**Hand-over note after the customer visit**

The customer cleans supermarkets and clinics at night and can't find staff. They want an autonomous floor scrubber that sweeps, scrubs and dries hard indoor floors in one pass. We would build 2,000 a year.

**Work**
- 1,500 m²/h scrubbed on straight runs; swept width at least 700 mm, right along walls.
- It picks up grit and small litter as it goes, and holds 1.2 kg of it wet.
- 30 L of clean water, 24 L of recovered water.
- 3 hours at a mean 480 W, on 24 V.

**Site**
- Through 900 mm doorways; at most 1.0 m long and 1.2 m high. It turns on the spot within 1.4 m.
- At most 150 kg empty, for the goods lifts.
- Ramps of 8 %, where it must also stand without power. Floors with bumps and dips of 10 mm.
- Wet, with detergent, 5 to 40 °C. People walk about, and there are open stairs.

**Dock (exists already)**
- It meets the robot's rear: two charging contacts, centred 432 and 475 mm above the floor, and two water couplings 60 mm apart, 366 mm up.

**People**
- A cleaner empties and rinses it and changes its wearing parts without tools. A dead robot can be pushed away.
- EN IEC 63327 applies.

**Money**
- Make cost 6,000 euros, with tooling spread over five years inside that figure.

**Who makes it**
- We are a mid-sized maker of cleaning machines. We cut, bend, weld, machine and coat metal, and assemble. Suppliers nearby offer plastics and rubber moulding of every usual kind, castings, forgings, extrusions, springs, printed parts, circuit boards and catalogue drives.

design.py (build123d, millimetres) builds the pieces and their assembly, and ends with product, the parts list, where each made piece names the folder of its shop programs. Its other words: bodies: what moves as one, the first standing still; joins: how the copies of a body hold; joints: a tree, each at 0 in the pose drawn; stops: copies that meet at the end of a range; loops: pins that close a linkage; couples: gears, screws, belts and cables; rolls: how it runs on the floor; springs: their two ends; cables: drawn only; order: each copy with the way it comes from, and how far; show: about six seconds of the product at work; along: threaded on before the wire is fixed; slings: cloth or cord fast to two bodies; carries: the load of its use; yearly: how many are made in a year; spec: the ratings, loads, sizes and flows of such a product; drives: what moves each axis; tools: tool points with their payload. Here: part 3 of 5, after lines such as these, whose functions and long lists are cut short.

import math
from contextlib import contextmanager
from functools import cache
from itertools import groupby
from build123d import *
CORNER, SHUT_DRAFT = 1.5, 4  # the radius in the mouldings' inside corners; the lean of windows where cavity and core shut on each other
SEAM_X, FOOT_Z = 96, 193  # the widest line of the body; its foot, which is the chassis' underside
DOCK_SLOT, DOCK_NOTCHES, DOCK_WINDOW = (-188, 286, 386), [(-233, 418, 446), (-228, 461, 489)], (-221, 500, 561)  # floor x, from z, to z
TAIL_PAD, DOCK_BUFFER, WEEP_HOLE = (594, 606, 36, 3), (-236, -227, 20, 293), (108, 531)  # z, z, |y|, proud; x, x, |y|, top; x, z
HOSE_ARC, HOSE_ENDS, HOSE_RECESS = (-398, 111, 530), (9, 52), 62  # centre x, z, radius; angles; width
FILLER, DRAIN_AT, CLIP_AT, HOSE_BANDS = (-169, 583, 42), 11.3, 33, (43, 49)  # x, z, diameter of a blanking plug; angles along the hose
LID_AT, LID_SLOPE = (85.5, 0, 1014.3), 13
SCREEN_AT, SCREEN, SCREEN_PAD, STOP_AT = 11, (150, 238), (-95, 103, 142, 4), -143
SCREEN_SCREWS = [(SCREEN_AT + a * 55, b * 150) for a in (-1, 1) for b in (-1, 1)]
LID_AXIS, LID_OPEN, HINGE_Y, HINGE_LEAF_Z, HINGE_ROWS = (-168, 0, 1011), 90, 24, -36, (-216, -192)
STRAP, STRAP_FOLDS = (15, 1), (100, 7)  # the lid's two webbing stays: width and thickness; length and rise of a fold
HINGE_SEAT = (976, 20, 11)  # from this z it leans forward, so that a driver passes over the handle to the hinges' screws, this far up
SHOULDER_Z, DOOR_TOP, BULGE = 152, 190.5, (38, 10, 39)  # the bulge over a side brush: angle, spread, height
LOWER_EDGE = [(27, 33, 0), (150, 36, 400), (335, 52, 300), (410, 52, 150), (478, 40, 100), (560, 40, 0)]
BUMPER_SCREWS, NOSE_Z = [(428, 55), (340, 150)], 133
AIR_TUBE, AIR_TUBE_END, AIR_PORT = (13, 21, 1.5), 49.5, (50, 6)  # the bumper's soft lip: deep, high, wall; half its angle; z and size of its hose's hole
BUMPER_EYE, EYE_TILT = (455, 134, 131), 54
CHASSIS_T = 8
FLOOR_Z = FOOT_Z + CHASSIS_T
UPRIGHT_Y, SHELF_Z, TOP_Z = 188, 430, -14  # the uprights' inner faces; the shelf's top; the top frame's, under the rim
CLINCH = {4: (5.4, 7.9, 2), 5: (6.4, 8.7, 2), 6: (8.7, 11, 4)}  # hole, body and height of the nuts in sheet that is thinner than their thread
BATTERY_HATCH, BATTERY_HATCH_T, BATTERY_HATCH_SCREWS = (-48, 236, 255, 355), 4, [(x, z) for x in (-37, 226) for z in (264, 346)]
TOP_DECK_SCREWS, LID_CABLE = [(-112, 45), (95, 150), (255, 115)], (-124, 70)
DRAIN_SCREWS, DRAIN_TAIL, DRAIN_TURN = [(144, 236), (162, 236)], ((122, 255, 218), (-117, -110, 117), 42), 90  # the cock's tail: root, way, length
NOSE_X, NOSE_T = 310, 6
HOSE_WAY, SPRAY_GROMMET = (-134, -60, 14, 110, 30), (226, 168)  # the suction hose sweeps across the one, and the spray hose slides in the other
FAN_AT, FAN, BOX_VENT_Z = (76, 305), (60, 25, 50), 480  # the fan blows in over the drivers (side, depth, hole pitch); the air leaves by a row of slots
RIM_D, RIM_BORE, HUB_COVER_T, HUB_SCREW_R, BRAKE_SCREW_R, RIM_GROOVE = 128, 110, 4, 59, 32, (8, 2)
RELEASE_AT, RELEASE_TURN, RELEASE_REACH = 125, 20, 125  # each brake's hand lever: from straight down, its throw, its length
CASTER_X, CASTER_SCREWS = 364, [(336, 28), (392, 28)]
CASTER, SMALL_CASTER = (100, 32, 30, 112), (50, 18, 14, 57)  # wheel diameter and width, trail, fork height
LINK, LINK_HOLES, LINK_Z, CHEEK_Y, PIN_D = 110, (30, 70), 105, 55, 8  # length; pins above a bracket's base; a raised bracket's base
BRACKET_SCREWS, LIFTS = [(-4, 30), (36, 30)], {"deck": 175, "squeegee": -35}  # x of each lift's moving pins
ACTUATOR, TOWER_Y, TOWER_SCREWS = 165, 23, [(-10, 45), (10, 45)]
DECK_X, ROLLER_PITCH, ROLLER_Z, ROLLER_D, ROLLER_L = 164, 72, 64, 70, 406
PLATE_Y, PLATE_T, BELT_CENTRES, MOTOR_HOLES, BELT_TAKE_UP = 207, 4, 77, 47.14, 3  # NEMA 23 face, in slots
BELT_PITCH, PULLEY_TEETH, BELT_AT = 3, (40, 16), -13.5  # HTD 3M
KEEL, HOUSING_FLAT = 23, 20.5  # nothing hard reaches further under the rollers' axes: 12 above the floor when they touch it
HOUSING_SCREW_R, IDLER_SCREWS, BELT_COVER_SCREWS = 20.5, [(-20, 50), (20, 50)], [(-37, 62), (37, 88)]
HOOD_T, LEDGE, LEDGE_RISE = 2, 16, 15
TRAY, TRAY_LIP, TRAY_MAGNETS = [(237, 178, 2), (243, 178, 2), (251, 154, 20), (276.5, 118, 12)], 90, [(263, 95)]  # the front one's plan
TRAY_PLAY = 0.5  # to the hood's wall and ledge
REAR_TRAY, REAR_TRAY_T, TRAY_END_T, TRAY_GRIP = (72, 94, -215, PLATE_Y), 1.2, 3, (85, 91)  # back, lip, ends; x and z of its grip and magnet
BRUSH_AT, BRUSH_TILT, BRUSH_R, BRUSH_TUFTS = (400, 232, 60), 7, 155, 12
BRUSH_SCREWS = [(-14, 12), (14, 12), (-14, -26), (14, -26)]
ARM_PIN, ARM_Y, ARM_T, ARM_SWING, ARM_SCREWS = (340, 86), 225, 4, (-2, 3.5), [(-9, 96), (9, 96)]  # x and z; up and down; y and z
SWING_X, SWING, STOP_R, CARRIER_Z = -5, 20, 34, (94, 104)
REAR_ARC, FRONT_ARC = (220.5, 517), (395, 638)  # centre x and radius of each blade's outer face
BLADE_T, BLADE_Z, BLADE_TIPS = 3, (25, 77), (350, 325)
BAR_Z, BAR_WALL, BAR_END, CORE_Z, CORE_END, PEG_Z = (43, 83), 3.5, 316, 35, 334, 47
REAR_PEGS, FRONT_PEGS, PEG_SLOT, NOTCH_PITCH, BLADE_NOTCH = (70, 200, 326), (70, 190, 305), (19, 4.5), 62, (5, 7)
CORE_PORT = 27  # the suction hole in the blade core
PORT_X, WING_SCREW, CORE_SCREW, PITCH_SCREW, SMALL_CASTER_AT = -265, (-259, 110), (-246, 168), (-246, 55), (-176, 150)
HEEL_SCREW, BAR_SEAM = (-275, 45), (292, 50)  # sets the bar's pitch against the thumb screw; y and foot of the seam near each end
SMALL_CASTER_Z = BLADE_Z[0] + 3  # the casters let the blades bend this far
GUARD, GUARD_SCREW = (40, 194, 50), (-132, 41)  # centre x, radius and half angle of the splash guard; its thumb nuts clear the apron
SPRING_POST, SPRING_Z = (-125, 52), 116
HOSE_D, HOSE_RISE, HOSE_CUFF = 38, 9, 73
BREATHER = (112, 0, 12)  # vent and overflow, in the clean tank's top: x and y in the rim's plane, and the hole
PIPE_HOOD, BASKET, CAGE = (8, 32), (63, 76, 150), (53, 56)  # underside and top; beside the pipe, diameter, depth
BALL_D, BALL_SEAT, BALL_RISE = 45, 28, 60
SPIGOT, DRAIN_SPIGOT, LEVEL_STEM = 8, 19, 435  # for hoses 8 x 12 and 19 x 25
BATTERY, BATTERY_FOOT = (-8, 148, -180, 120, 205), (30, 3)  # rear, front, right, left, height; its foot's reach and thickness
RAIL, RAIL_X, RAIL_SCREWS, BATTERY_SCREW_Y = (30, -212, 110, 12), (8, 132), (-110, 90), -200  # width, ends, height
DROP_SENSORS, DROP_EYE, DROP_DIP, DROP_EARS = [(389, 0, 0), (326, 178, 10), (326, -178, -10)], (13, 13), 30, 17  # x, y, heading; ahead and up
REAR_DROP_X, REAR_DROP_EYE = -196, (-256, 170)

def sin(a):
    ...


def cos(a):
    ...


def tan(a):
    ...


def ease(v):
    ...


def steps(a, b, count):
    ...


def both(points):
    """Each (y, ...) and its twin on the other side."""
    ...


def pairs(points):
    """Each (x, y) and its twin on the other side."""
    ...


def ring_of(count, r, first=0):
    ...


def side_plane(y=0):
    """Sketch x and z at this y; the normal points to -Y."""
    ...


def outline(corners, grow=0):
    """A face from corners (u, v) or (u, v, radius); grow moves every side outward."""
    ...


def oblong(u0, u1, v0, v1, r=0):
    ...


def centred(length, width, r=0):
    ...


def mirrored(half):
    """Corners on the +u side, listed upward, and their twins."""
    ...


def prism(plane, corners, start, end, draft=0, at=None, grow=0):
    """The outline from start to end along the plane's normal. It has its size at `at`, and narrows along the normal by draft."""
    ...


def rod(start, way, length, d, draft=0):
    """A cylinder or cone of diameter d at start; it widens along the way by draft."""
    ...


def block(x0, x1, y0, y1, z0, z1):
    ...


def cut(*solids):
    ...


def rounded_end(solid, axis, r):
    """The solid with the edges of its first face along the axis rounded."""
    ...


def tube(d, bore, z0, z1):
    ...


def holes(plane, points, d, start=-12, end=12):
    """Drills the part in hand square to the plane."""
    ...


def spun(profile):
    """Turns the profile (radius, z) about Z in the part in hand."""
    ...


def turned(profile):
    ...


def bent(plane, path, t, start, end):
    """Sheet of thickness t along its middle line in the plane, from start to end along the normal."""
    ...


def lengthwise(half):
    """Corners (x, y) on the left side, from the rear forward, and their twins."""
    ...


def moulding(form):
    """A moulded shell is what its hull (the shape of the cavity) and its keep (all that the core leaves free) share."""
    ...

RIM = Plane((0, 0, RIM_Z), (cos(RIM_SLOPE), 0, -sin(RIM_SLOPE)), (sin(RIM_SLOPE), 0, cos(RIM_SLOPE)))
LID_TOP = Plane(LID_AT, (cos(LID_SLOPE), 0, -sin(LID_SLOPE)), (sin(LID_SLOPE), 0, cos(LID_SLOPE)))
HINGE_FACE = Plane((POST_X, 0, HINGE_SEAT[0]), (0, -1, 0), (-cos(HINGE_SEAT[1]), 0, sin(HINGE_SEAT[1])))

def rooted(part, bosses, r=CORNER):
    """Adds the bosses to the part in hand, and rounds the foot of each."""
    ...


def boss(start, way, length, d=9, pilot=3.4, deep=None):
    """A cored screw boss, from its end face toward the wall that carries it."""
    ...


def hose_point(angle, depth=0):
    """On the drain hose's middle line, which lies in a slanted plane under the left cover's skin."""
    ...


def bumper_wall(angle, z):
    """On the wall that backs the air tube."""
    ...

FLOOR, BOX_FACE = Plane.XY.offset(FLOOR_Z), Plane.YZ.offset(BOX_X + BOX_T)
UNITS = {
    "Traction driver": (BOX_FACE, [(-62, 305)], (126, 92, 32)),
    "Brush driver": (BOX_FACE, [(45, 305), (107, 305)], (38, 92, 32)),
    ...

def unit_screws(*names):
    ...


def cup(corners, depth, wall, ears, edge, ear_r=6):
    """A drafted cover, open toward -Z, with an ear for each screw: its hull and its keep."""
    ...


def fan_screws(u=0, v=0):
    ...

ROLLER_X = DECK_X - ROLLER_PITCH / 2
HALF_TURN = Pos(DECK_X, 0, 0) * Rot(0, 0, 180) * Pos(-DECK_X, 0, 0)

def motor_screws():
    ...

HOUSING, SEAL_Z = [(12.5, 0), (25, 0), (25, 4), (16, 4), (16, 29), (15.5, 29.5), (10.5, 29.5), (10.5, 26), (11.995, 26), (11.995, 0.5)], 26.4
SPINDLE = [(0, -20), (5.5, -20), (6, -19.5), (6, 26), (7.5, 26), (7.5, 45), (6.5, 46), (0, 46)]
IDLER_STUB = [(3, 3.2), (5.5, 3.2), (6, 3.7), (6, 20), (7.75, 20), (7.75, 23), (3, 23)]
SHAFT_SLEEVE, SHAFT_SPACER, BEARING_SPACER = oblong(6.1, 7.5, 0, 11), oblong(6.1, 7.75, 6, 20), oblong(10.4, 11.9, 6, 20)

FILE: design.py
IDLER_PLUG = [(10.5, 9), (21, 9), (21, 11), (17.95, 11), (17.95, 27.5), (16.5, 29), (12.5, 29), (11.98, 28.5), (11.98, 14), (10.5, 14)]
SWING_POST = [(0, 37), (7.5, 37), (7.5, 26), (6, 26), (6, -11), (5, -11), (5, -27.5), (4, -28.5), (0, -28.5)]
POST_FLATS = (13, 6)  # across, and long
DOG_PIN_Z = 38


def make_bearing_housing():
    """Holds two 6901 bearings and a lip seal, for each roller's spindle and for the squeegee's pivot."""
    with BuildPart() as housing:
        spun(HOUSING)
        cut(block(-30, -HOUSING_FLAT, -20, 20, -1, 5))
        holes(Plane.XY, ring_of(3, HOUSING_SCREW_R), 4.5)
    return housing.part


def make_bearing_spacer():
    return turned(BEARING_SPACER)


def make_spindle():
    with BuildPart() as spindle:
        spun(SPINDLE)
        cut(block(5, 7, -7, 7, -21, -1), rod((-10, 0, DOG_PIN_Z), (1, 0, 0), 20, 4.98))
    return spindle.part


def make_idler_plate():
    with BuildPart() as plate:
        add(prism(Plane.XY, mirrored([(12, -12, 10), (14, 41, 4), (30, 41, 4), (30, 58, 6)]), 0, 3))
        holes(Plane.XY, IDLER_SCREWS, 5.5)
        holes(Plane.XY, [(0, 0)], 6.6)
    return plate.part


def make_idler_stub():
    return turned(IDLER_STUB)


def make_idler_plug():
    return turned(IDLER_PLUG)


@cache
def belt_cover_form():
    return cup([(-28, -KEEL, 16), (28, -KEEL, 16), (31.5, 110, 6), (-31.5, 110, 6)], 28, 2, BELT_COVER_SCREWS, 4, 5)


def make_belt_cover():
    return moulding(belt_cover_form())


@cache
def debris_tray_form():
    plan, (x, end, _), front, top, low = lengthwise(TRAY), TRAY[0], TRAY[-1][0], LINK_Z - HOOD_T, ROLLER_Z - KEEL + HOOD_T + TRAY_PLAY
    room = lengthwise([(u, v, max(r, 3.4)) for u, v, r in TRAY])
    mouth = prism(Plane.XY, oblong(x - 5, x + 4, 8 - end, end - 8), TRAY_LIP, top + 2, -SHUT_DRAFT, top)
    with BuildPart() as hull:
        add(prism(Plane.XY, plan, low, top + 1, -0.6, top))
        add(prism(Plane.XY, [(x, end - 4), (x + 6, end - 4), (x + 8, 270, 6), (x + 22, 280, 3), (x + 22, 290, 3), (x, 290, 3)], top - 3, top + 1))
        chamfer(hull.edges().group_by(Axis.Z)[0], 1.2)
        holes(Plane.XY.offset(low), [(x + 10, y) for y in steps(-140, 140, 14)], 3, -1, 2.2)
        add(mouth)
    with BuildPart() as keep:
        add(block(x - 10, x + 60, -210, 300, low - 5, top))
        cut(rounded_end(prism(Plane.XY, room, low + 1.8, top + 2, -0.6, top, -1.8), Axis.Z, 0.9), mouth)
        cut(prism(side_plane(), [(front - 5, top + 1), (front + 1, top - 3.5), (front + 1, top + 1)], -150, 150))  # for the hood's bend
        rooted(keep, [boss((u, v, top), (0, 0, -1), top - low, 15.6, 10.5) for u, v in pairs(TRAY_MAGNETS)], 0.9)
        holes(Plane.XY.offset(top), pairs(TRAY_MAGNETS), 12.1, -3, 1)
    return hull.part, keep.part


def make_debris_tray():
    return moulding(debris_tray_form())


def rear_tray_section(inset=0):
    """In x and z: what the hood's wall and ledge, the skirt's edge and the roller's bristles leave free."""
    back, top = REAR_TRAY[0], LINK_Z - HOOD_T - 1.5
    floor = lambda x: ROLLER_Z - KEEL + HOOD_T / 2 * (1 + 1 / cos(LEDGE_RISE)) + (x - back + 0.2 + HOOD_T / 2) * tan(LEDGE_RISE)
    room = outline([(back, floor(back), 3), (back + 34, floor(back + 34)), (back + 34, top), (back + 4, top), (back, top - 7, 6)], -inset)
    return room - Face(Wire.make_circle(ROLLER_D / 2 + 1.5 + inset, Plane((ROLLER_X, ROLLER_Z))))


def rear_tray_profile():
    back, lip = REAR_TRAY[:2]
    mouth = outline([(back + 4, lip), (back + 40, lip), (back + 40, LINK_Z), (back + 4, LINK_Z)])
    return (rear_tray_section() - rear_tray_section(REAR_TRAY_T) - mouth).face()


def rear_tray_drains():
    return [(REAR_TRAY[0] + LEDGE + 2, y) for y in steps(-180, 180, 9)]


def make_rear_tray():
    """A length of profile, 0.4 litres to its lip."""
    with BuildPart() as tray:
        extrude(side_plane(REAR_TRAY[2] + TRAY_END_T) * rear_tray_profile(), REAR_TRAY[3] - REAR_TRAY[2] - 2 * TRAY_END_T, (0, 1, 0))
        holes(Plane.XY.offset(ROLLER_Z - KEEL), rear_tray_drains(), 3, 0, 11)
    return tray.part


def make_tray_end():
    """One takes the grip, and the other the magnet."""
    with BuildPart() as end:
        extrude(rear_tray_section().face(), TRAY_END_T, (0, 0, 1))
        holes(Plane.XY, [TRAY_GRIP], 12.1)
    return end.part


# ======== Squeegee
def arc_point(arc, y, out=0):
    return arc[0] - math.sqrt((arc[1] + out) ** 2 - y * y), y


def crescent(levels, end, lean=0):
    """Between the two blades' arcs; each level is z and how far it stands beyond the blades' outer faces. The ends lean by this much more."""
    def disc(arc, way, over):
        rim = [(arc[1] + way * out, z) for z, out in levels]
        rim = [(rim[0][0], rim[0][1] - over)] * (over > 0) + rim + [(rim[-1][0], rim[-1][1] + over)] * (over > 0)
        return Solid.revolve(Plane((arc[0], 0, 0), (1, 0, 0), (0, -1, 0)) * outline([(0, rim[0][1]), *rim, (0, rim[-1][1])]), 360,
                             Axis((arc[0], 0, 0), (0, 0, 1)))
    ends = prism(Plane.YZ, mirrored([(end + out - levels[0][1] - (z - levels[0][0]) * tan(lean), z) for z, out in levels]), -330, -100)
    return (ends & disc(REAR_ARC, 1, 1)) - disc(FRONT_ARC, -1, 1)


@cache
def squeegee_bar_form():
    """The channel that wedges both blades onto their core."""
    low, top = BAR_Z
    lean = lambda z: (low - z) * tan(1.6)
    with BuildPart() as hull:
        add(crescent([(low - 5, BAR_WALL + lean(low - 5)), (top - 2.5, BAR_WALL + lean(top)), (top, BAR_WALL + lean(top) - 2)],
                     BAR_END + 2, 2))
        add([rod((x, y, CARRIER_Z[0]), (0, 0, -1), 13, 13, 2) for x, y in pairs([WING_SCREW]) + [PITCH_SCREW]])
        add(rod((PORT_X, 0, 106), (0, 0, -1), 25, 33, 1.5))
        cut(rod((PORT_X, 0, 107), (0, 0, -1), 28.5, 28.5, -1.5))
        for plane in peg_planes(REAR_ARC, BAR_SEAM[:1], 1):
            foot, head = (plane.from_local_coords((z - PEG_Z, 0, BAR_WALL + lean(z) + 0.2)) for z in (BAR_SEAM[1], top + 1))
            cut(rod(foot, head - foot, (head - foot).length, 1.6, 0.6), rod(head - Vector(0, 0, 0.7), -plane.z_dir, 45, 1.8))
    with BuildPart() as keep:
        add(block(-320, -120, -340, 340, low, 120))
        cut(crescent([(low - 6, lean(low - 6)), (top - BAR_WALL, lean(top - BAR_WALL))], BAR_END + 12))
        cut(*(rod((x, y, top - BAR_WALL - 1), (0, 0, 1), length, 6.6, -1)
              for (x, y), length in [*((p, 17) for p in pairs([WING_SCREW])), (PITCH_SCREW, 12)]))
    return hull.part, keep.part


def make_squeegee_bar():
    with BuildPart() as bar:
        add(moulding(squeegee_bar_form()))
        holes(Plane.XY.offset(BAR_Z[1]), pairs([WING_SCREW]), 8, -5, 12)
        holes(Plane.XY.offset(BAR_Z[1]), pairs([CORE_SCREW]), 6.6)
    return bar.part


def peg_planes(arc, spots, way):
    """On a blade's outer face at each peg, looking out of the bar."""
    points = [arc_point(arc, side * y) for y in spots for side in (-1, 1)]
    return [Plane((x, y, PEG_Z), (0, 0, 1), ((x - arc[0]) * way, y * way, 0)) for x, y in points]


@cache
def blade_core_form():
    top = BAR_Z[1] - BAR_WALL
    with BuildPart() as hull:
        add(crescent([(CORE_Z, -BLADE_T - 0.15), (PEG_Z, -BLADE_T), (top, -BLADE_T - 0.35)], CORE_END))
        for plane in peg_planes(REAR_ARC, REAR_PEGS, 1) + peg_planes(FRONT_ARC, FRONT_PEGS, -1):
            add(prism(plane, [(-9, -1.7, 1), (0, -2), (9, -1.7, 1), (9, 1.7, 1), (0, 2), (-9, 1.7, 1)], -BLADE_T - 1, -0.5))
        holes(Plane.XY.offset(top), pairs([CORE_SCREW]), 7, -14, 1)
    with BuildPart() as room:
        ends = crescent([(CORE_Z - 1, -BLADE_T - 2.6), (top - 3, -BLADE_T - 3.2)], CORE_END - 3).faces().sort_by(Axis.Z)
        loft([ends[0], ends[-1]])
        fillet([e for e in room.edges() if e.center().Z > CORE_Z], CORNER)
    with BuildPart() as keep:
        add(block(-320, -120, -360, 360, 20, 100))
        cut(room.part)
        rooted(keep, [boss((x, y, top - 13), (0, 0, 1), 12, 13, 0) for x, y in pairs([CORE_SCREW])])
    return hull.part, keep.part


def make_blade_core():
    with BuildPart() as core:
        add(moulding(blade_core_form()))
        holes(Plane.XY.offset(BAR_Z[1] - BAR_WALL), [(PORT_X, 0)], CORE_PORT, -4, 1)
    return core.part


def blade_angles(arc, tip):
    """Half the angle that a blade spans, and where the front one's notches lie."""
    half = math.degrees(math.asin(tip / arc[1]))
    return half, [math.degrees((k + 0.5) * NOTCH_PITCH / arc[1]) for k in range(-5, 5)]


def blade(arc, tip, pegs, way):
    half, notches = blade_angles(arc, tip)
    section = Plane((arc[0], 0, 0), (-cos(half), sin(half), 0), (sin(half), cos(half),
            0)) * outline(oblong(*sorted((arc[1], arc[1] - way * BLADE_T)), *BLADE_Z))
    with BuildPart() as strip:
        revolve(section, Axis((arc[0], 0, 0), (0, 0, 1)), 2 * half)
        cut(*(prism(plane, centred(*PEG_SLOT, 1), -5, 2) for plane in peg_planes(arc, pegs, way)))
        if way < 0:
            cut(*(prism(Plane((arc[0], 0, 0), (0, 0, 1), (-cos(a), sin(a), 0)),
                        oblong(20, BLADE_Z[0] + BLADE_NOTCH[1], -BLADE_NOTCH[0] / 2, BLADE_NOTCH[0] / 2, 1), arc[1] - 2, arc[1] + 5)
                  for a in notches))
    return strip.part


def make_rear_blade():
    return blade(REAR_ARC, BLADE_TIPS[0], REAR_PEGS, 1)


def make_front_blade():
    return blade(FRONT_ARC, BLADE_TIPS[1], FRONT_PEGS, -1)


def make_squeegee_carrier():
    top, (cx, cy), (wx, wy) = Plane.XY.offset(CARRIER_Z[1]), SMALL_CASTER_AT, WING_SCREW
    slack = math.degrees(0.5 / STOP_R)
    # Open to the rear: a bar that catches on something pulls out together with its wing screws
    fork = [(-279, wy - 4.5, 3), (wx + 4.5, wy - 4.5, 4), (wx + 4.5, wy + 4.5, 4), (-279, wy + 4.5, 2)]
    with BuildPart() as carrier:
        add(prism(top, lengthwise([(PORT_X, 23, 0), (-284, 23, 4), *fork, (-279, wy + 22, 8), (-222, 120, 30), (cx - 8, cy + 28, 20),
                                   (cx + 26, cy + 12, 18), (-118, 70, 30), (-70, 32, 40), (SWING_X + 25, 26, 24)]),
                  CARRIER_Z[0] - CARRIER_Z[1], 0))
        holes(top, [(PORT_X, 0)], 46)
        for side in (-1, 1):
            cut(prism(top, [(-220, side * 18, 10), (-160, side * 18, 10), (-160, side * 105, 10), (-220, side * 85, 10)], -12, 1))
        holes(top, [(SWING_X, 0)], 19)
        holes(top, [(SWING_X + u, v) for u, v in ring_of(3, HOUSING_SCREW_R, 0)], 4)
        holes(top, pairs([SMALL_CASTER_AT]), 10.5)
        holes(top, pairs([GUARD_SCREW, HEEL_SCREW]) + [PITCH_SCREW], 6)
        holes(top, pairs([SPRING_POST]), 5)
        with BuildSketch(top):
            SlotArc(Edge.make_circle(STOP_R, Plane((SWING_X, 0, 0)), 180 - SWING + slack, 180 + SWING - slack), HEADS["Cap screw"][8] + 1)
        extrude(amount=-12, mode=Mode.SUBTRACT)
    return carrier.part


def make_swing_post():
    (across, long), end = POST_FLATS, SWING_POST[0][1]
    with BuildPart() as post:
        spun(SWING_POST)
        cut(*(block(-9, 9, side * across / 2, side * 9, end - long, end + 1) for side in (-1, 1)))
    return post.part


def make_shaft_sleeve():
    return turned(SHAFT_SLEEVE)


def make_shaft_spacer():
    return turned(SHAFT_SPACER)


def spring_ends(side):
    u, v = BRACKET_SCREWS[0]
    a, b = Vector(LIFTS["squeegee"] + u, side * v, SPRING_Z), Vector(SPRING_POST[0], side * SPRING_POST[1], SPRING_Z)
    return a + (b - a).normalized() * 2.5, b + (a - b).normalized() * 2.5


def make_centring_spring():
    a, b = spring_ends(1)
    with BuildPart() as spring:
        add(tube(9, 7, 0, (b - a).length))
    return spring.part


def splash_guard_form():
    """A soft apron that wipes the floor, and gathers the wheels' spray ahead of the blades."""
    x, r, half = GUARD

    def swung(section, angle):
        return Solid.revolve(Plane((x, 0, 0), (-cos(angle), sin(angle), 0), (sin(angle), cos(angle), 0)) * outline(section), 2 * angle,
                             Axis((x, 0, 0), (0, 0, 1)))
    flare = (r - 84) * tan(2 * SHUT_DRAFT)
    hull = swung([(r, 70, 2), (r - 24, 70), (60, 70 + flare), (60, 27 - flare), (r - 15.5, 27), (r - 12.4, 27)], 80)
    return hull, swung([(r + 5, 75), (r - 24, 75), (r - 24, 67), (r - 4, 67, 1), (r - 16.65, 23), (r + 5, 23)], half)


def make_splash_guard():
    with BuildPart() as guard:
        add(moulding(splash_guard_form()))
        holes(Plane.XY.offset(70), pairs([GUARD_SCREW]), 6.6, -3.5, 1)
    return guard.part


# ======== Bought parts
HEADS = {"Cap screw": {3: 5.5, 4: 7, 5: 8.5, 6: 10, 8: 13}, "Button screw": {3: 5.7, 4: 7.6, 5: 9.5, 6: 10.5}, "Flanged screw": {5: 11.8}}
BEARINGS = {6004: (20, 42, 12), 6003: (17, 35, 10), 6901: (12, 24, 6)}


def make_screw(kind, d, length):
    r = d / 2
    shank = [(0, -length), (r * 0.78, -length), (r, 0.12 * d - length)]
    head = HEADS.get(kind, {}).get(d, 1.9 * d) / 2
    with BuildPart() as screw:
        if kind == "Cap screw":
            spun([*shank, (r, 0), (head, 0), (head, 0.9 * d), (head * 0.9, d), (0, d)])
        elif kind == "Button screw":
            spun([*shank, (r, 0), (head, 0), (head, 0.08 * d), (head * 0.85, 0.28 * d), (head * 0.42, 0.55 * d), (0, 0.55 * d)])
        elif kind == "Flanged screw":
            spun([*shank, (r, 0), (head, 0), (head, 0.2 * d), (head * 0.75, 0.2 * d), (head * 0.38, 0.55 * d), (0, 0.55 * d)])
        elif kind == "Countersunk screw":
            spun([*shank, (r, -0.62 * d), (1.12 * d, 0), (0, 0)])
        elif kind == "Tapping screw":
            spun([(0, -length), (0.1 * d, -length), (r, 0.8 * d - length), (r, 0), (head, 0), (head, 0.48 * d), (0.62 * d, 0.83 * d),
                  (0, 0.83 * d)])
        else:
            spun([*shank, (r, 0), (0, 0)])
        top = screw.part.bounding_box().max.Z
        cut(prism(Plane.XY, ring_of(6, (0.28 if kind == "Set screw" else 0.36) * d), top - 0.4 * d, top + 1))
    return screw.part


def make_nut(d, flats, height):
    with BuildPart() as nut:
        add(prism(Plane.XY, ring_of(6, flats / 2 / cos(30)), 0, height))
        holes(Plane.XY, [(0, 0)], d, -1, height + 1)
    return nut.part


def make_clinch_nut(d):
    shank, body, height = CLINCH[d]
    return make_flanged(shank, d, 0.9, body, height)


def make_ring(d, bore, z0, z1):
    with BuildPart() as ring:
        add(tube(d, bore, z0, z1))
    return ring.part


def make_bearing_ring(size, outer):
    bore, d, width = BEARINGS[size]
    split = bore + 0.32 * (d - bore)
    edge, face, inward = (d / 2, split / 2 + 0.3, -0.3) if outer else (bore / 2, split / 2, 0.3)
    return turned([(face, 0), (edge + inward, 0), (edge, 0.3), (edge, width - 0.3), (edge + inward, width), (face, width)])


def make_clip(groove, t):
    with BuildPart() as clip:
        add(tube(2 * groove, groove, 0, t))
        cut(prism(Plane.XY, [(0, -0.42 * groove), (1.1 * groove, -0.5 * groove), (1.1 * groove, 0.5 * groove), (0, 0.42 * groove)], -1, 2))
    return clip.part


def make_flanged(d, bore, length, flange, t):
    """A bush, seal or grommet: the flange stands on z = 0, the sleeve goes down."""
    return turned([(bore / 2, t), (flange / 2, t), (flange / 2, 0), (d / 2, 0), (d / 2, -length), (bore / 2, -length)])


def make_edge_trim():
    with BuildPart() as strip:
        add([prism(FLOOR, oblong(*HOSE_WAY), -CHASSIS_T - 1, 0, grow=0.4), prism(FLOOR, oblong(*HOSE_WAY), 0, 2, grow=4)])
        cut(prism(FLOOR, oblong(*HOSE_WAY), -12, 3, grow=-1.5))
    return strip.part


def make_hex_spacer(length):
    with BuildPart() as spacer:
        add([prism(Plane.XY, ring_of(6, 5.5), 0, length), tube(5, 0, -5, 0)])
        holes(Plane.XY, [(0, 0)], 5, length - 8.5, length)
    return spacer.part


def make_knob(d, height, thread, stud=0, lobes=8):
    """A lobed knob: with a stud a thumb screw, without one a thumb nut."""
    with BuildPart() as knob:
        add([tube(max(0.6 * d, 1.9 * thread), 0, 0, height / 2), tube(d, 0, 0.4 * height, height)])
        chamfer(knob.edges().group_by(Axis.Z)[-1], 1.5)
        holes(Plane.XY, ring_of(lobes, 0.58 * d), 0.26 * d, 0.3 * height, height + 1)
        add(tube(thread, 0, -stud, 0)) if stud else holes(Plane.XY, [(0, 0)], thread, -1, height - 2)
    return knob.part


def make_guard_knob():
    with BuildPart() as knob:
        add([tube(6, 0, -11, 33), tube(11, 0, 0, CARRIER_Z[0] - 70), tube(22, 0, 10, 21)])
        holes(Plane.XY, ring_of(8, 12.5), 5, 9, 22)
    return knob.part


def make_wing_screw():
    with BuildPart() as screw:
        add([tube(8, 0, -22, 0), tube(13, 0, 0, 12)])
        add(prism(Plane.YZ, mirrored([(5, 6), (19, 16, 3), (17, 32, 5), (3, 22)]), -4, 4))
    return screw.part


def make_hand_screw():
    """Its neck reaches out of the right cover's pockets, so that fingers can turn it."""
    with BuildPart() as screw:
        add([tube(5, 0, -10, 0), tube(9.5, 0, 0, 23), tube(18, 0, 22, 34)])
        chamfer(screw.edges().group_by(Axis.Z)[-1], 1.5)
        holes(Plane.XY, ring_of(8, 10.4), 4.7, 21, 35)
    return screw.part


def make_spring_post(height, thread):
    with BuildPart() as post:
        add([tube(5, 0, -thread, height + 5), prism(Plane.XY, ring_of(6, 4.6), 0, 1.2), tube(8, 0, height + 5, height + 6.5)])
    return post.part


def make_wheel_stator():
    with BuildPart() as stator:
        spun([(10.99, 55), (31, 55), (31, 38.5, 3), (46, 38.5, 3), (46, 42), (50, 42), (50, 70), (46, 70), (46, 73, 3), (31, 73, 3),
              (31, 65), (10.99, 65)])
        cut(*(block(46, 51, -1.2, 1.2, 41, 71).rotate(Axis.Z, a) for a in range(0, 360, 20)))
    return stator.part


def sector(r0, r1, z0, z1, first, last):
    section = Plane((0, 0, 0), (cos(first), sin(first), 0), (sin(first), -cos(first), 0)) * outline(oblong(r0, r1, z0, z1))
    return Solid.revolve(section, last - first, Axis.Z)


def make_brake_body():
    with BuildPart() as body:
        spun([(18.5, 0), (41, 0), (41, 13.2), (45, 13.2), (45, 17), (41, 17), (41, 27), (26, 27), (26, 24.2), (38, 24.2), (38, 17.8),
              (18.5, 17.8)])
        cut(*(sector(41, 46, 13, 18, *sorted((way * (RELEASE_AT - 5), way * (RELEASE_AT + RELEASE_TURN + 5)))) for way in (-1, 1)))
        holes(Plane.XY, ring_of(3, BRAKE_SCREW_R, 60), 4, 0, 9)
    return body.part


def make_brake_lever():
    """Pulled up, its ramp ring lifts the armature and stays there: the robot can then be pushed without power."""
    with BuildPart() as lever:
        add([tube(90, 82.2, 9, 13), prism(Plane.XY, oblong(43, RELEASE_REACH + 6, -6, 6, 3), 9, 13), sector(41.2, 45, 13, 17, -5, 5),
             rod((RELEASE_REACH, 0, 13), (0, 0, 1), 18, 11)])
    return lever.part


def make_caster_plate():
    with BuildPart() as plate:
        add(prism(Plane.XY, oblong(-38, 38, -38, 38, 8), NOSE_Z - NOSE_T - 9, NOSE_Z - NOSE_T))
        add([tube(58, 0, CASTER[3] + 0.2, NOSE_Z - NOSE_T - 9), tube(12, 0, CASTER[3] - 5, CASTER[3] + 1),
             tube(22, 0, CASTER[3] - 7, CASTER[3] - 4.2)])
        holes(Plane.XY.offset(NOSE_Z), [(x - CASTER_X, y) for x, y in pairs(CASTER_SCREWS)], 8, -15, 0)
    return plate.part


def make_caster_stem():
    top, height = CARRIER_Z[0] - SMALL_CASTER_Z, SMALL_CASTER[3]
    with BuildPart() as stem:
        add([tube(10, 0, top, top + 26), tube(18, 0, top - 6, top), tube(28, 0, height + 0.2, top - 6), tube(12, 0, height - 5, height + 1),
             tube(16, 0, height - 6, height - 4.2)])
    return stem.part


def make_caster_fork(size):
    """The wheel trails toward -X; z = 0 is the floor."""
    d, width, trail, height = size
    crown, leg = 0.3 * d, width / 2 + 1
    with BuildPart() as fork:
        add(tube(2 * crown, 12.2, height - 4, height))
        for side in (-1, 1):
            add(prism(side_plane(side * (leg + 1.5)), [(-0.8 * crown, height), (0.6 * crown, height), (0.1 * d - trail, 0.36 * d, 0.06 * d),
                                                       (-0.12 * d - trail, 0.4 * d, 0.06 * d)], -1.5, 1.5))
        add(block(-0.8 * crown, 0.6 * crown, -leg, leg, height - 4, height) - tube(12.2, 0, 0, 200))
        add(rod((-trail, -leg - 6, d / 2), (0, 1, 0), 2 * leg + 12, 0.1 * d))
    return fork.part


def make_caster_wheel(size):
    d, width = size[:2]
    r, w = d / 2, width / 2
    return turned([(0.05 * d + 0.1, -w - 0.7), (0.11 * d, -w - 0.7), (0.11 * d, 3 - w), (0.7 * r, 3 - w), (0.7 * r, -w), (r, -w, 0.5 * w),
                   (r, w, 0.5 * w), (0.7 * r, w), (0.7 * r, w - 3), (0.11 * d, w - 3), (0.11 * d, w + 0.7), (0.05 * d + 0.1, w + 0.7)])


def make_actuator_case():
    """z = 0 is its upper eye."""
    with BuildPart() as case:
        add([prism(Plane.XY, oblong(-19, 57, -20, 20, 12), -44, -12), prism(Plane.XY, oblong(-17, 17, -17, 17, 9), -125, -44),
             rod((38, 0, -44), (0, 0, -1), 70, 37)])
        add(prism(side_plane(), [(-10, -13), (10, -13), (10, 10, 9.9), (-10, 10, 9.9)], 0.3 - TOWER_Y, TOWER_Y - 0.3))
        holes(side_plane(), [(0, 0)], PIN_D + 0.1, -30, 30)
        holes(Plane.XY, [(0, 0)], 20.2, -126, -44)
    return case.part


def make_actuator_rod():
    with BuildPart() as ram:
        add(tube(20, 0, -ACTUATOR - 9, -46))
        holes(side_plane(), [(0, -ACTUATOR)], PIN_D + 0.1)
    return ram.part


def make_roller_motor():
    """z = 0 is its face, and the shaft points to +Z."""
    with BuildPart() as motor:
        add([prism(Plane.XY, oblong(-28.5, 28.5, -28.5, 28.5, 4), -10, 0), tube(56, 0, -92, -10),
             prism(Plane.XY, oblong(-28.5, 28.5, -28.5, 28.5, 8), -102, -92), tube(38.1, 0, 0, 1.6)])
        holes(Plane.XY, [(u, v - BELT_CENTRES) for u, v in motor_screws()], 4, -10, 0)
        holes(Plane.XY, [(0, 0)], 8.1, -30, 2)
    return motor.part


def make_motor_shaft(length, tapped=False):
    with BuildPart() as shaft:
        add(tube(8, 0, -29.9 if not tapped else -20, length))
        cut(block(3.5, 5, -5, 5, 8, length + 1))
        if tapped:
            holes(Plane.XY, [(0, 0)], 4, length - 10, length)
    return shaft.part


def pulley_r(teeth):
    return teeth * BELT_PITCH / math.pi / 2 - 0.38


def make_pulley(teeth, bore, hub, screw):
    """On the drive end's axis: the teeth lie about BELT_AT, the hub toward the plate; the small one's flanges guide the belt."""
    r, z0, z1 = pulley_r(teeth), BELT_AT - 5.5, BELT_AT + 5.5
    with BuildPart() as pulley:
        add(tube(2 * r, bore, z0, z1))
        holes(Plane.XY, ring_of(teeth, r - 0.3, 180 / teeth), 1.8, z0, z1)
        add([tube(hub, bore, z1, -0.5), tube(bore + 3.5, bore, -0.5, 0)])
        if teeth == min(PULLEY_TEETH):
            add([tube(2 * r + 4, bore, z, z + 1) for z in (z0 - 1, z1)])
        cut(rod((0, 0, -3.7), (1, 0, 0), hub, screw))
    return pulley.part


def make_belt():
    with BuildPart() as belt:
        for grow, mode in ((1.3, Mode.ADD), (0, Mode.SUBTRACT)):
            big, small = (pulley_r(teeth) + grow for teeth in PULLEY_TEETH)
            lean = math.degrees(math.acos((big - small) / BELT_CENTRES))
            a, b = (big * cos(lean), big * sin(lean)), (BELT_CENTRES + small * cos(lean), small * sin(lean))
            with BuildSketch(Plane.XY.offset(BELT_AT)):
                with BuildLine():
                    ThreePointArc(a, (-big, 0), (a[0], -a[1]))
                    Line((a[0], -a[1]), (b[0], -b[1]))
                    ThreePointArc((b[0], -b[1]), (BELT_CENTRES + small, 0), b)
                    Line(b, a)
                make_face()
            extrude(amount=4.5, both=True, mode=mode)
    return belt.part


def make_roller_brush():
    """Helical rows of tufts on a hollow core; on the drive end's axis."""
    z0, r = PLATE_Y + PLATE_T + 4 - ROLLER_L / 2, ROLLER_D / 2
    star = [(radius * cos(a + d), radius * sin(a + d)) for a in range(0, 360, 30) for radius, d in ((22, -8), (r, -10), (r, 10), (22, 8))]
    with BuildPart() as roller:
        add(Solid.extrude_linear_with_rotation(Plane.XY.offset(z0) * outline(star), (0, 0, z0), (0, 0, ROLLER_L), 45))
        cut(tube(36, 0, z0 - 1, 31), tube(15.2, 0, 30, 50), tube(36, 0, 49, z0 + ROLLER_L + 1),
            block(-14, 14, -2.6, 2.6, 30, DOG_PIN_Z + 2.7))
    return roller.part


def make_brush_gearmotor():
    """z = 0 is the underside of its plate; the motor points inboard."""
    with BuildPart() as motor:
        add([prism(Plane.XY, oblong(-20, 20, -36, 19, 6), ARM_T, ARM_T + 33), rod((0, -36, ARM_T + 17), (0, -1, 0), 62, 31),
             tube(14, 0, 0, ARM_T)])
        holes(Plane.XY, BRUSH_SCREWS, 4, ARM_T, ARM_T + 10)
        holes(Plane.XY, [(0, 0)], 8.1, -1, 20.1)
    return motor.part


def make_side_brush():
    with BuildPart() as brush:
        spun([(0, -4), (26, -4, 2), (28, -17, 2), (14, -21), (0, -21)])
        for a in range(0, 360, 360 // BRUSH_TUFTS):
            for turn, z0, z1 in ((3, -12, -39.4), (6, -8, -38)):
                root, tip = (Vector(r * cos(a + turn), r * sin(a + turn), z) for r, z in ((20, z0), (BRUSH_R, z1)))
                add(rod(root, tip - root, (tip - root).length, 4.2))
        cut(tube(8.1, 0, -18, 0) - block(3.55, 5, -5, 5, -19, -8.5), tube(4.5, 0, -22, 0))
    return brush.part


def hose_line():
    """Where the suction hose leaves the elbow, and its way."""
    return Vector(PORT_X + 27, 0, 133), Vector(cos(HOSE_RISE), 0, sin(HOSE_RISE))

def make_hose_elbow():
    end, way = hose_line()
    with BuildPart() as elbow:
        with BuildLine() as line:
            Line((PORT_X, 0, CARRIER_Z[1]), (PORT_X, 0, 108))
            bend = TangentArc((PORT_X, 0, 108), (PORT_X + 25 * (1 - sin(HOSE_RISE)), 0, 108 + 25 * cos(HOSE_RISE)), tangent=(0, 0, 1))
            Line(bend @ 1, bend @ 1 + way * 15)
        with BuildSketch(Plane((PORT_X, 0, CARRIER_Z[1]))):
            Circle(20.5)
            Circle(15, mode=Mode.SUBTRACT)
        sweep(path=line.wire())
        add(rod((PORT_X, 0, 90), (0, 0, 1), CARRIER_Z[1] - 90, 41))
        cut(rod((PORT_X, 0, 106), (0, 0, -1), 17, 31.2, 1.5), rod(end - way * 3, way, 20, 32.6))
    return elbow.part


def corrugation(z0, z1, d, bore, pitch):
    ribs = [(r, z + dz * pitch) for z in steps(z0, z1, round((z1 - z0) / pitch))[:-1]
            for r, dz in ((d / 2 - 2, 0), (d / 2, 0.3), (d / 2, 0.6))]
    return [(bore / 2, z0), *ribs, (d / 2 - 2, z1), (bore / 2, z1)]


def make_suction_hose():
    return turned([(15, -3), (17, -3), *corrugation(13, HOSE_CUFF, HOSE_D, 30, 5)[1:]])


def hose_plane(angle):
    way = hose_point(angle + 0.05) - hose_point(angle - 0.05)
    return Plane(hose_point(angle), way.cross(Vector(0, 1, 0)), way)


def make_drain_hose():
    planes = [hose_plane(angle) for angle in steps(DRAIN_AT + 2.2, HOSE_ENDS[1] - 2, 56)]
    ribs = [21.5 if k % 2 or k > 44 else 19.5 for k in range(57)]
    with BuildPart() as hose:
        add(Solid.make_loft([Wire.make_circle(r, p) for r, p in zip(ribs, planes)], True))
        cut(Solid.make_loft([Wire.make_circle(16, p) for p in [planes[0].offset(-1), *planes[4:-1:8], planes[-1].offset(1)]], True))
    return hose.part


def make_drain_valve():
    """It stands on the chassis, in the recess's foot, so the cover comes off without opening the tank."""
    start, at, (root, way, length) = hose_plane(DRAIN_AT + 2.2), hose_point(DRAIN_AT), DRAIN_TAIL
    face = side_plane(at.Y).shift_origin(at)
    with BuildPart() as valve:
        add([prism(face, oblong(-19, 19, -17, 16, 4), -19, 15), block(at.X - 13, at.X + 13, root[1] - 12, at.Y, FLOOR_Z, at.Z + 14)])
        add([prism(FLOOR, oblong(at.X - 13, DRAIN_SCREWS[1][0] + 7, 228, 252, 3), 0, 2.5), rod(root, way, length, DRAIN_SPIGOT),
             rod(start.offset(-10).origin, start.z_dir, 18, 33.6)])
        cut(rod(at + Vector(0, 20, 0), (0, -1, 0), 33, 26.2), rod(at, (0, -1, 0), at.Y - root[1] + 7, 18), rod(root, way, length + 1, 16),
            rod(start.offset(-20).origin, start.z_dir, 30, 16))
        cut(Plane(at, (1, 0, 0), (0, 1, 0)) * sector(12, 15.2, 16, 20, -8, DRAIN_TURN + 8))
        holes(FLOOR, DRAIN_SCREWS, 4.5)
    return valve.part


def make_drain_latch():
    """The cock's hollow plug and its handle, shut. A quarter turn brings the port in its side under the hose."""
    start, at = hose_plane(DRAIN_AT + 2.2), hose_point(DRAIN_AT)
    with BuildPart() as latch:
        add([rod(at + Vector(0, 19, 0), (0, -1, 0), 31.9, 26), Plane(at, (1, 0, 0), (0, 1, 0)) * sector(12, 15, 16.2, 19, -8, 8)])
        add(prism(side_plane(at.Y + 19), mirrored([(4, -9, 3), (8, -2), (8, 9, 2)]), -6, 0).moved(Pos(at.X, 0, at.Z)))
        cut(rod(at + Vector(0, 11, 0), (0, -1, 0), 25, 18), rod(start.offset(-20).origin, start.z_dir, 30, 16).rotate(Axis(at, (0, 1, 0)), -DRAIN_TURN))
    return latch.part


def make_small_camera():
    """z = 0 is the front of its lens barrel."""
    return turned([(0, -0.6), (3, -0.6), (3.5, 0), (4.95, 0), (4.95, -8), (8, -8), (8, -19), (0, -19)])


def make_plug(d, head, height, length):
    return turned([(0, height), (head / 2, height, 0.4 * height), (head / 2, 0), (d / 2, 0), (d / 2, -length), (0, -length)])


def make_hose_clip():
    plane = hose_plane(CLIP_AT)
    at = hose_point(CLIP_AT)
    with BuildPart() as clip:
        add([plane * tube(45.4, 42.6, -4, 4), rod(at - Vector(0, 22, 0), (0, -1, 0), 10, 7.9)])
        cut(block(-200, 200, at.Y + 11, 400, 0, 900))
    return clip.part


def make_blower():
    """z = 0 is the top of its rubber mounts."""
    with BuildPart() as blower:
        spun([(0, 0), (62, 0), (62, 3), (36, 3), (36, 62), (64, 66, 4), (64, 118, 10), (16, 122), (16, 144), (13, 144), (13, 110),
              (0, 110)])
        add(rod((-12, -40, 88), (0, -1, 0), 42, 34) - rod((-12, -60, 88), (0, -1, 0), 30, 28))
        holes(Plane.XY, ring_of(3, 52, 30), 6.6, -1, 4)
    return blower.part


def make_fan():
    side, depth, _ = FAN
    with BuildPart() as fan:
        add(prism(Plane.XY, centred(side, side, 4), 0, depth))
        cut(tube(side - 4, 26, -1, depth + 1) - [block(-30, 30, -1, 1, 0, depth).rotate(Axis.Z, a) for a in range(0, 180, 30)])
        holes(Plane.XY, fan_screws(), 3.8, -1, depth + 1)
    return fan.part


def make_rubber_mount():
    return turned([(0, -6), (3, -6), (3, 0), (10, 0), (8.5, 7.5), (10, 15), (3, 15), (3, 27), (0, 27)])


def make_tank_fitting(kind):
    """Spin-welded into a 26 hole, so the wall's thickness doesn't matter; z = 0 is the tank's underside."""
    tail, bore = (DRAIN_SPIGOT / 2, 8) if kind == "drain" else (SPIGOT / 2, 3)
    with BuildPart() as fitting:
        spun([(bore, 5), (13, 5), (13, 0), (17, 0), (17, -3), (tail, -3), (tail, -24), (bore, -24)])
        if kind == "strainer":
            spun([(11, 5), (12.2, 5), (12.2, 62), (0, 62), (0, 60), (11, 60)])
            cut(*(block(9, 13, -0.5, 0.5, 16, 56).rotate(Axis.Z, a) for a in range(0, 360, 30)))
    return fitting.part


def make_breather():
    """A spin-welded elbow; z = 0 is the tank's top, and its tail points to the right."""
    with BuildPart() as elbow:
        add([tube(BREATHER[2], 0, -5, 16), tube(20, 0, 0, 3), rod((0, 0, 10), (0, -1, 0), 24, SPIGOT)])
        cut(tube(8, 0, -6, 14), rod((0, 0, 10), (0, -1, 0), 25, SPIGOT - 2))
    return elbow.part


def make_level_sensor():
    """Its plug is pushed into a tank seal, and its float reads the level from empty to full; z = 0 is the tank's underside."""
    return turned([(0, LEVEL_STEM), (4, LEVEL_STEM), (4, 42), (12, 42, 3), (12, 14, 3), (4, 14), (4, 10), (15, 10), (16, 8), (16, -3), (18, -3),
                   (18, -6), (5, -6), (5, -14), (0, -14)])


def pipe_hood(beside, d, bore):
    """Adds a socket for a standpipe's head, and a hood that leads over to a mouth beside it, which faces down."""
    low, top = PIPE_HOOD
    add([tube(44, 0, -7, top), block(-22, 22, 0, beside, low, top), rod((0, beside, low), (0, 0, 1), top - low, d)])
    cut(tube(38, 0, -8, 0), tube(28, 0, -1, top - 2), block(-20, 20, 0, beside, low + 2, top - 2), rod((0, beside, low - 1), (0, 0, 1), top - low - 1, bore))


def make_inlet_bag():
    """The inflow falls into a basket of 0.6 litres, whose side toward the float valve is closed."""
    (beside, d, deep), top = BASKET, PIPE_HOOD[0]
    at = Pos(0, beside, 0)
    with BuildPart() as basket:
        pipe_hood(beside, d, 40)
        add(at * (tube(d, 0, top - deep, top) - tube(d - 4, 0, top - deep + 2, top)))
        cut(*(at * block(30, 40, -1.5, 1.5, z, z + 60).rotate(Axis.Z, a) for z in (top - deep + 8, top - 76) for a in range(140, 410, 10)))
    return basket.part


def ball_z():
    """The ball's middle as it lies in its cage, below the standpipe's head, so it is negative."""
    return PIPE_HOOD[0] - math.sqrt(BALL_D ** 2 - BALL_SEAT ** 2) / 2 - BALL_RISE


def make_float_valve():
    """Water or foam lifts the ball against the seat above it, which is 17 smaller than the ball."""
    (beside, d), top, floor = CAGE, PIPE_HOOD[0], ball_z() - BALL_D / 2
    at = Pos(0, beside, 0)
    with BuildPart() as cage:
        pipe_hood(beside, d, BALL_SEAT)
        add(at * (tube(d, 0, floor - 2, top) - tube(BALL_D + 3, 0, floor, top)))
        cut(*(at * block(20, 30, -8, 8, floor - 3, top - 14).rotate(Axis.Z, a) for a in range(0, 360, 60)))
    return cage.part


def make_float_ball():
    with BuildPart() as ball:
        Sphere(BALL_D / 2)
    return ball.part


def make_battery():
    (x0, x1, right, left, height), (reach, t) = BATTERY, BATTERY_FOOT
    with BuildPart() as pack:
        add(prism(Plane.XY, oblong(x0, x1, right, left, 8), 0, height))
        fillet(pack.edges().group_by(Axis.Z)[-1], 4)
        add(prism(Plane.XY, oblong(x0 + 6, x1 - 6, right - reach, right + 10, 5), 0, t))
        holes(Plane.XY, [(x, BATTERY_SCREW_Y) for x in RAIL_X], 6.6)
        add([block(x1, x1 + 14, right + 20, right + 60, 125, 145), block(46, 94, right - 8, right, 160, 176)])  # keyed plugs: load, charging
        add(prism(side_plane(right), oblong(15, 125, 70, 125, 14), 0, 8) - prism(side_plane(right), oblong(27, 113, 82, 130, 6), -1, 9))  # its folded handle
    return pack.part


def make_unit(name):
    """A bought unit on its foot plate, with what marks its kind."""
    length, width, height = UNITS[name][2]
    a, b = length / 2, width / 2
    with BuildPart() as unit:
        add(prism(Plane.XY, oblong(-a - 11, a + 11, -min(b, 12), min(b, 12), 4), 0, 2.5))
        holes(Plane.XY, both([(a + 6, 0)]), 4.5)
        if name == "Pump":
            add([rod((-a, 0, 34), (1, 0, 0), 66, 50), prism(Plane.YZ, oblong(-b, b, 2, height, 8), a - 40, a),
                 block(-a, a, -12, 12, 2, 12)])
            add([rod((a - 20, y, height), (0, 0, 1), 14, SPIGOT) for y in (-15, 15)])
        elif name == "Filter":
            add([prism(side_plane(), oblong(-a, a, 2, height, 14), -b, b), rod((0, -b, 37), (0, -1, 0), 115, 60)])
            add([rod((way * a, 10, 37), (way, 0, 0), 14, SPIGOT) for way in (-1, 1)])
        elif name == "Silencer":
            add(prism(side_plane(), oblong(-a, a, 2, height, 20), -b, b))
            with BuildLine() as line:
                FilletPolyline((0, b, 34), (0, 97, 34), (0, 97, -16 - BATTERY_HATCH_T), radius=30)
            with BuildSketch(Plane((0, b, 34), z_dir=(0, 1, 0))):
                Circle(20)
                Circle(17, mode=Mode.SUBTRACT)
            sweep(path=line.wire())
            cut(*(block(-18, 18, v, v + 4, height - 4, height) for v in range(-24, 28, 8)))
        elif "valve" in name:
            add([prism(Plane.XY, oblong(-a, a, -b, b, 3), 0, height), block(a, a + 3, 5, b - 1, height - 14, height - 4)])
            ports, rise = ([(0, -1), (0, 1)], 55) if name == "Water valve" else ([(0, -1), (-9, 1), (9, 1)], 19)
            add([rod((u, way * b, rise), (0, way, 0), 14, SPIGOT) for u, way in ports])
        elif name == "Lidar":
            add([prism(Plane.XY, oblong(-a, a, -b, b, 6), 0, height), rod((0, 0, 0), (0, 0, -1), FLOOR_Z - SHOULDER_Z - 2, 34, -2)])
            add(prism(side_plane(), oblong(10, 21, -35, -26, 2), -4, 4))
        else:
            add(prism(Plane.XY, oblong(-a, a, -b, b, 3), 0, height))
            if "driver" in name or name == "Computer":
                cut(*(block(-a, a, v - 2, v + 2, height - 8, height) for v in steps(8 - b, b - 8, int(width / 10))))
            add(block(-0.7 * a, 0.7 * a, b, b + 3, 0.4 * height, 0.7 * height))  # keyed socket
    return unit.part


def make_depth_camera():
    """In the pod's plane."""
    with BuildPart() as camera:
        add(prism(Plane.XY, oblong(-43, 43, -3, 23, 6), -28, -3.3))
        holes(Plane.XY, [(-24, 10), (0, 10), (24, 10)], 9, -4, 0)
        cut(*(rod((y, -3, -16), (0, 1, 0), 6, 3) for y in (-18, 18)))
    return camera.part


def make_drop_sensor():
    """z = 0 is the chassis' top, and it looks along +X and down."""
    (x, z), way = DROP_EYE, Vector(cos(DROP_DIP), 0, -sin(DROP_DIP))
    face = [(x + d * sin(DROP_DIP), z + d * cos(DROP_DIP)) for d in (-8, 8)]
    with BuildPart() as sensor:
        add([prism(Plane.XY, centred(14, 2 * DROP_EARS + 10, 4), 0, 2.5),
             prism(side_plane(), [(-10, 0), (face[0][0], 0), *face, (0, 27), (-10, 27)], -11, 11), block(-13, -10, -5, 5, 14, 21)])
        holes(Plane.XY, pairs([(0, DROP_EARS)]), 4.5)
        cut(*(rod(Vector(x, y, z) - way, way, 2, 7) for y in (-5, 5)))
    return sensor.part


def make_rear_drop_sensor():
    """On its arm, which reaches from the chassis back under the skirt's flare."""
    (x, z), foot = REAR_DROP_EYE, REAR_DROP_X
    with BuildPart() as sensor:
        add([prism(Plane.XY, oblong(foot - 7, foot + 7, -DROP_EARS - 5, DROP_EARS + 5, 4), FOOT_Z - 2.5, FOOT_Z),
             prism(side_plane(), [(foot + 7, FOOT_Z), (foot - 7, FOOT_Z), (foot - 10, 186), (x + 10, 182), (x - 3, z + 4), (x + 3, z - 4),
                                  (x + 16, z + 4), (foot + 7, 180)], -11, 11)])
        holes(Plane.XY.offset(FOOT_Z), pairs([(foot, DROP_EARS)]), 4.5, -3, 1)
    return sensor.part


def make_bumper_camera():
    """In its window's plane; its foot lies under the nose bracket's floor."""
    level = Plane((0, 0, 0), (1, 0, 0), (0, cos(EYE_TILT), sin(EYE_TILT))).offset(NOSE_Z - NOSE_T - BUMPER_EYE[2])
    with BuildPart() as camera:
        add([prism(Plane.XY, oblong(-42, 42, -19, 15, 8), -11, -8.5), prism(Plane.XY, oblong(-34, 34, -14, 12, 4), -27, -11)])
        add(prism(level, oblong(-17, 17, 14, 56, 4), -2.5, 0))
        holes(level, [(-10, 50), (10, 50)], 4.5, -3, 1)
        holes(Plane.XY, [(-18, -2), (18, -2)], 9, -9.2, 0)
    return camera.part


def make_air_tube():
    """It runs round the nose and both corners from door to door, and meets a foot first; the bumper's wall is its backing."""
    (deep, high, wall), (low, rise) = AIR_TUBE, (LOWER_EDGE[-1][1], LOWER_EDGE[2][1] - LOWER_EDGE[-1][1])

    def length(inset):
        sections = []
        for angle in steps(inset / 4 - AIR_TUBE_END, AIR_TUBE_END - inset / 4, 44):
            z = low + rise * ease((abs(angle) - 24) / 22)
            along = bumper_wall(angle - 0.1, z) - bumper_wall(angle + 0.1, z)
            section = outline([(-0.3, 0), (deep, 0, 2), (deep, high - 9, 2), (-0.8, high)], -inset)
            sections.append((Plane(bumper_wall(angle, z), Vector(0, 0, 1).cross(along), along) * section).outer_wire())
        return Solid.make_loft(sections)
    nipple = bumper_wall(0, AIR_PORT[0]) + Vector(1, 0, 0)
    with BuildPart() as strip:
        add([length(0), rod(nipple, (-1, 0, 0), 14, 4)])
        cut(length(wall), rod(nipple + Vector(3, 0, 0), (-1, 0, 0), 18, 2))
    return strip.part


def make_touchscreen():
    with BuildPart() as screen:
        add([prism(Plane.XY, oblong(-83, 83, -128, 128, 4), -17, 0), prism(Plane.XY, oblong(-74, 74, -118, 118, 3), 0, 1.5)])
        add([prism(Plane.XY, oblong(x - 9, x + 9, -158, 158, 4), -17, -15) for x in (-55, 55)])
        holes(Plane.XY, [(x - SCREEN_AT, y) for x, y in SCREEN_SCREWS], 4.6, -18, -14)
    return screen.part


def make_stop_button():
    return turned([(0, 24), (18, 23.5, 2), (19.5, 16, 1.5), (17, 13), (17, 2), (18.5, 0), (11, 0), (11, -14), (10, -14), (10, -40),
                   (0, -40)])


def make_panel_part(d, head, height, length):
    """A switch, socket or plug with a round bezel: the panel's face is z = 0."""
    with BuildPart() as part:
        spun([(0, height - 2), (head / 4, height - 2), (head / 4, height), (head / 2, height, 1), (head / 2, 0), (d / 2, 0),
              (d / 2, -length), (0, -length)])
    return part.part


def make_dock_coupling():
    """A water stub; z = 0 is the slot's floor, and X is down."""
    with BuildPart() as stub:
        add([tube(16, 0, -32, 0), tube(SPIGOT, 0, -46, -32), prism(side_plane(), [(-6, 0), (21, 0), (12, 21), (-14, 23), (-14, 5)], -14, 14),
             rod((-4, 0, 18), (sin(8), 0, cos(8)), 44, 18)])
        cut(tube(SPIGOT - 2, 0, -47, 20), rod((-4, 0, 18), (sin(8), 0, cos(8)), 45, 10))
    return stub.part


def make_dock_buffer():
    (x0, x1, half, top), (x, z, _) = DOCK_BUFFER, DOCK_SLOT
    floor = lambda u: z - 4 * (x - u) / (x + 290)
    with BuildPart() as buffer:
        add(prism(side_plane(), [(x0, floor(x0)), (x1, floor(x1)), (x1, top, 1), (x0, top, 1)], -half, half))
    return buffer.part


def make_cable_lug():
    """Its barrel points along +X."""
    with BuildPart() as lug:
        add([tube(11, 5.3, 0, 1.2), block(4, 11, -3.5, 3.5, 0, 1.2), rod((10, 0, 3.5), (1, 0, 0), 11, 7.2)])
    return lug.part


def make_lid_strap():
    """In the rim's plane, folded as the shut lid leaves it. It is taut when the lid stands open."""
    (wide, t), (fold, rise), x = STRAP, STRAP_FOLDS, TOP_DECK_SCREWS[1][0]
    eye = Plane(RIM.location.inverse() * spot(LID_TOP, SCREEN_SCREWS[-1][0], 0, -17 - t / 2))
    axis = RIM.to_local_coords(Vector(LID_AXIS))
    taut = (axis + (eye.origin - axis).rotate(Axis.Y, -LID_OPEN) - Vector(x, 0, t / 2)).length
    a, b = ((p.X, p.Z) for p in (eye.from_local_coords((u, 0, 0)) for u in (-12, 9)))
    path = lambda turn: [(x + 9, t / 2), (x - fold, t / 2), (x - fold, rise), (turn, rise), (turn, 2 * rise), (x - fold, 2 * rise),
                         (x - fold, 3 * rise), (x - 60, 3 * rise), a, b]
    spare = Polyline(*path(x)).length - 18 - taut
    with BuildPart() as strap:
        add(bent(side_plane(), path(x - spare / 2 + 2), t, -wide / 2, wide / 2))
        holes(Plane.XY, [(x, 0)], 5.3, -1, 2)
        holes(eye, [(0, 0)], 4.5, -2, 2)
    return strap.part


def make_hinge_leaf():
    """About the hinge's axis. Its two rows of screws take the hinge's torque as a couple."""
    axis, closed = LID_TOP.to_local_coords(Vector(LID_AXIS)), Rot(0, LID_SLOPE, 0)
    (x0, x1), z = (x - axis.X for x in HINGE_ROWS), HINGE_LEAF_Z - axis.Z
    with BuildPart() as leaf:
        add(rod((0, -9.8, 0), (0, 1, 0), 19.6, 11))
        add([closed * prism(side_plane(), [(-1.5, 3), (1.5, 3), (1.5, z - 3), (x0, z - 3), (x0, z), (-1.5, z, 2)], -9.8, 9.8),
             closed * block(x0 - 8, x1 + 8, -19, 19, z - 3, z)])
        holes(Plane(closed).offset(z), pairs([(x0, 11), (x1, 11)]), 4.6)
        holes(side_plane(), [(0, 0)], 6.1, -20, 20)
    return leaf.part


def make_hinge_base():
    seat = Plane(Pos(-Vector(LID_AXIS)) * HINGE_FACE.location)
    with BuildPart() as base:
        add([prism(seat, oblong(-19, 19, 5, 34), 0, 2.2), rod((0, -19, 0), (0, 1, 0), 38, 6)])
        for y in (-19, 10):
            add([rod((0, y, 0), (0, 1, 0), 9, 11), block(0, 18, y, y + 9, -5.5, -2.5)])
        holes(seat, both([(11, HINGE_SEAT[2])]), 5.5, -1, 3)
    return base.part


# ======== Where each copy stands, what holds it, and the order in which they go together
PLACES, BODIES, JOINS, STEPS, JOINTS, LOOPS, COUPLES, DRIVES, STOPS, SPRINGS, SLINGS = {}, {"frame": []}, [], [[]], [], [], [], [], [], [], []
UP, DOWN, AHEAD, BACK, LEFT, HERE = Vector(0, 0, 1), Vector(0, 0, -1), Vector(1, 0, 0), Vector(-1, 0, 0), Vector(0, 1, 0), Location()
SIDES, ROLLERS = {"left": 1, "right": -1}, {"rear": HERE, "front": HALF_TURN}


def listed(vector):
    return [round(v, 4) + 0.0 for v in Vector(vector)]


def aim(point, way):
    return Plane(point, z_dir=way).location


def spot(plane, u=0, v=0, w=0):
    return plane.location * Pos(u, v, w)


def copy(name, place=HERE, body="frame", join=None):
    """One more copy of a piece; join is the copy that holds it, and how."""
    PLACES.setdefault(name, []).append(place.location if isinstance(place, Plane) else place)
    label = f"{name}-{len(PLACES[name])}"
    BODIES.setdefault(body, []).append(label)
    if join:
        JOINS.append([label, *join])
    return label


def put(copies, *moves):
    """A step of the order; the moves lead from the copies' place outward."""
    step = {"put": copies}
    if len(moves) == 1:
        step.update({"from": listed(moves[0].normalized()), "travel": round(moves[0].length)})
    elif moves:
        step["path"] = [listed(move) for move in moves]
    STEPS[-1].append(step)
    return copies


def fit(name, place=HERE, *moves, body="frame", join=None):
    return put([copy(name, place, body, join)], *moves)[0]


def fit_all(name, places, *moves, body="frame", join=None):
    return put([copy(name, place, body, join) for place in places], *moves)


def screws(name, plane, points, rise=0, body="frame"):
    """Heads on the plane, or `rise` above it; the shanks point against its normal. Screws in metal take a medium threadlocker."""
    return fit_all(name, [spot(plane, u, v, rise) for u, v in points], plane.z_dir * (float(name.split("x")[-1]) + 12), body=body)


def screws_at(name, points, way, body="frame"):
    return fit_all(name, [aim(p, way) for p in points], way * (float(name.split("x")[-1]) + 12), body=body)


@contextmanager
def group(name, *moves):
    """Built aside, and then put in as one."""
    STEPS.append([])
    yield
    steps = STEPS.pop()
    STEPS[-1].append({"group": name, "steps": steps})
    put(["@" + name], *moves)


def bearing(size, place, move, inner, outer, seat):
    rings = [copy(f"Bearing {size} inner ring", place, inner), copy(f"Bearing {size} outer ring", place, outer, (seat, "press"))]
    return put(rings, move)


def hinge(name, on, at, axis, moves=None, **more):
    JOINTS.append({"name": name, "type": "hinge", "on": on, "moves": moves or name, "at": listed(at), "axis": listed(axis), **more})


def drive(joint, by, rated, peak, speed, **more):
    DRIVES.append({"joint": joint, "by": by, "rated": rated, "peak": peak, "speed": speed, **more})


def clinch(d, sheet, points, way, body="frame"):
    """Nuts that are pressed into a sheet's far face, which looks along the way."""
    fit_all(f"Clinch nut M{d}", [aim(p, way) for p in points], way * 10, body=body, join=(sheet, "press"))


def wall_nuts(sheet, points, t):
    for side in (1, -1):
        clinch(6, sheet, [(x, side * (UPRIGHT_Y - t), z) for x, z in points], LEFT * -side)


def units(*names):
    for name in names:
        face, middles, _ = UNITS[name]
        fit_all(name, [spot(face, u, v) * Rot(0, 0, sum(turn)) for u, v, *turn in middles], face.z_dir * 80)
        screws_at("Button screw M4x8", [p + face.z_dir * 2.5 for p in unit_screws(name)], face.z_dir)


def caster(name, size, stem, place, on, move):
    """Its plate or stem, its fork and its wheel come as one unit."""
    d, _, trail, _ = CASTER if size == "Caster" else SMALL_CASTER
    axle = Plane(place * Pos(-trail, 0, d / 2) * Rot(90, 0, 0))
    put([copy(*stem, on), copy(size + " fork", place, name), copy(size + " wheel", axle, name + " wheel")], move)
    hinge(name, on, place.position, UP)
    hinge(name + " wheel", name, axle.origin, -axle.z_dir)
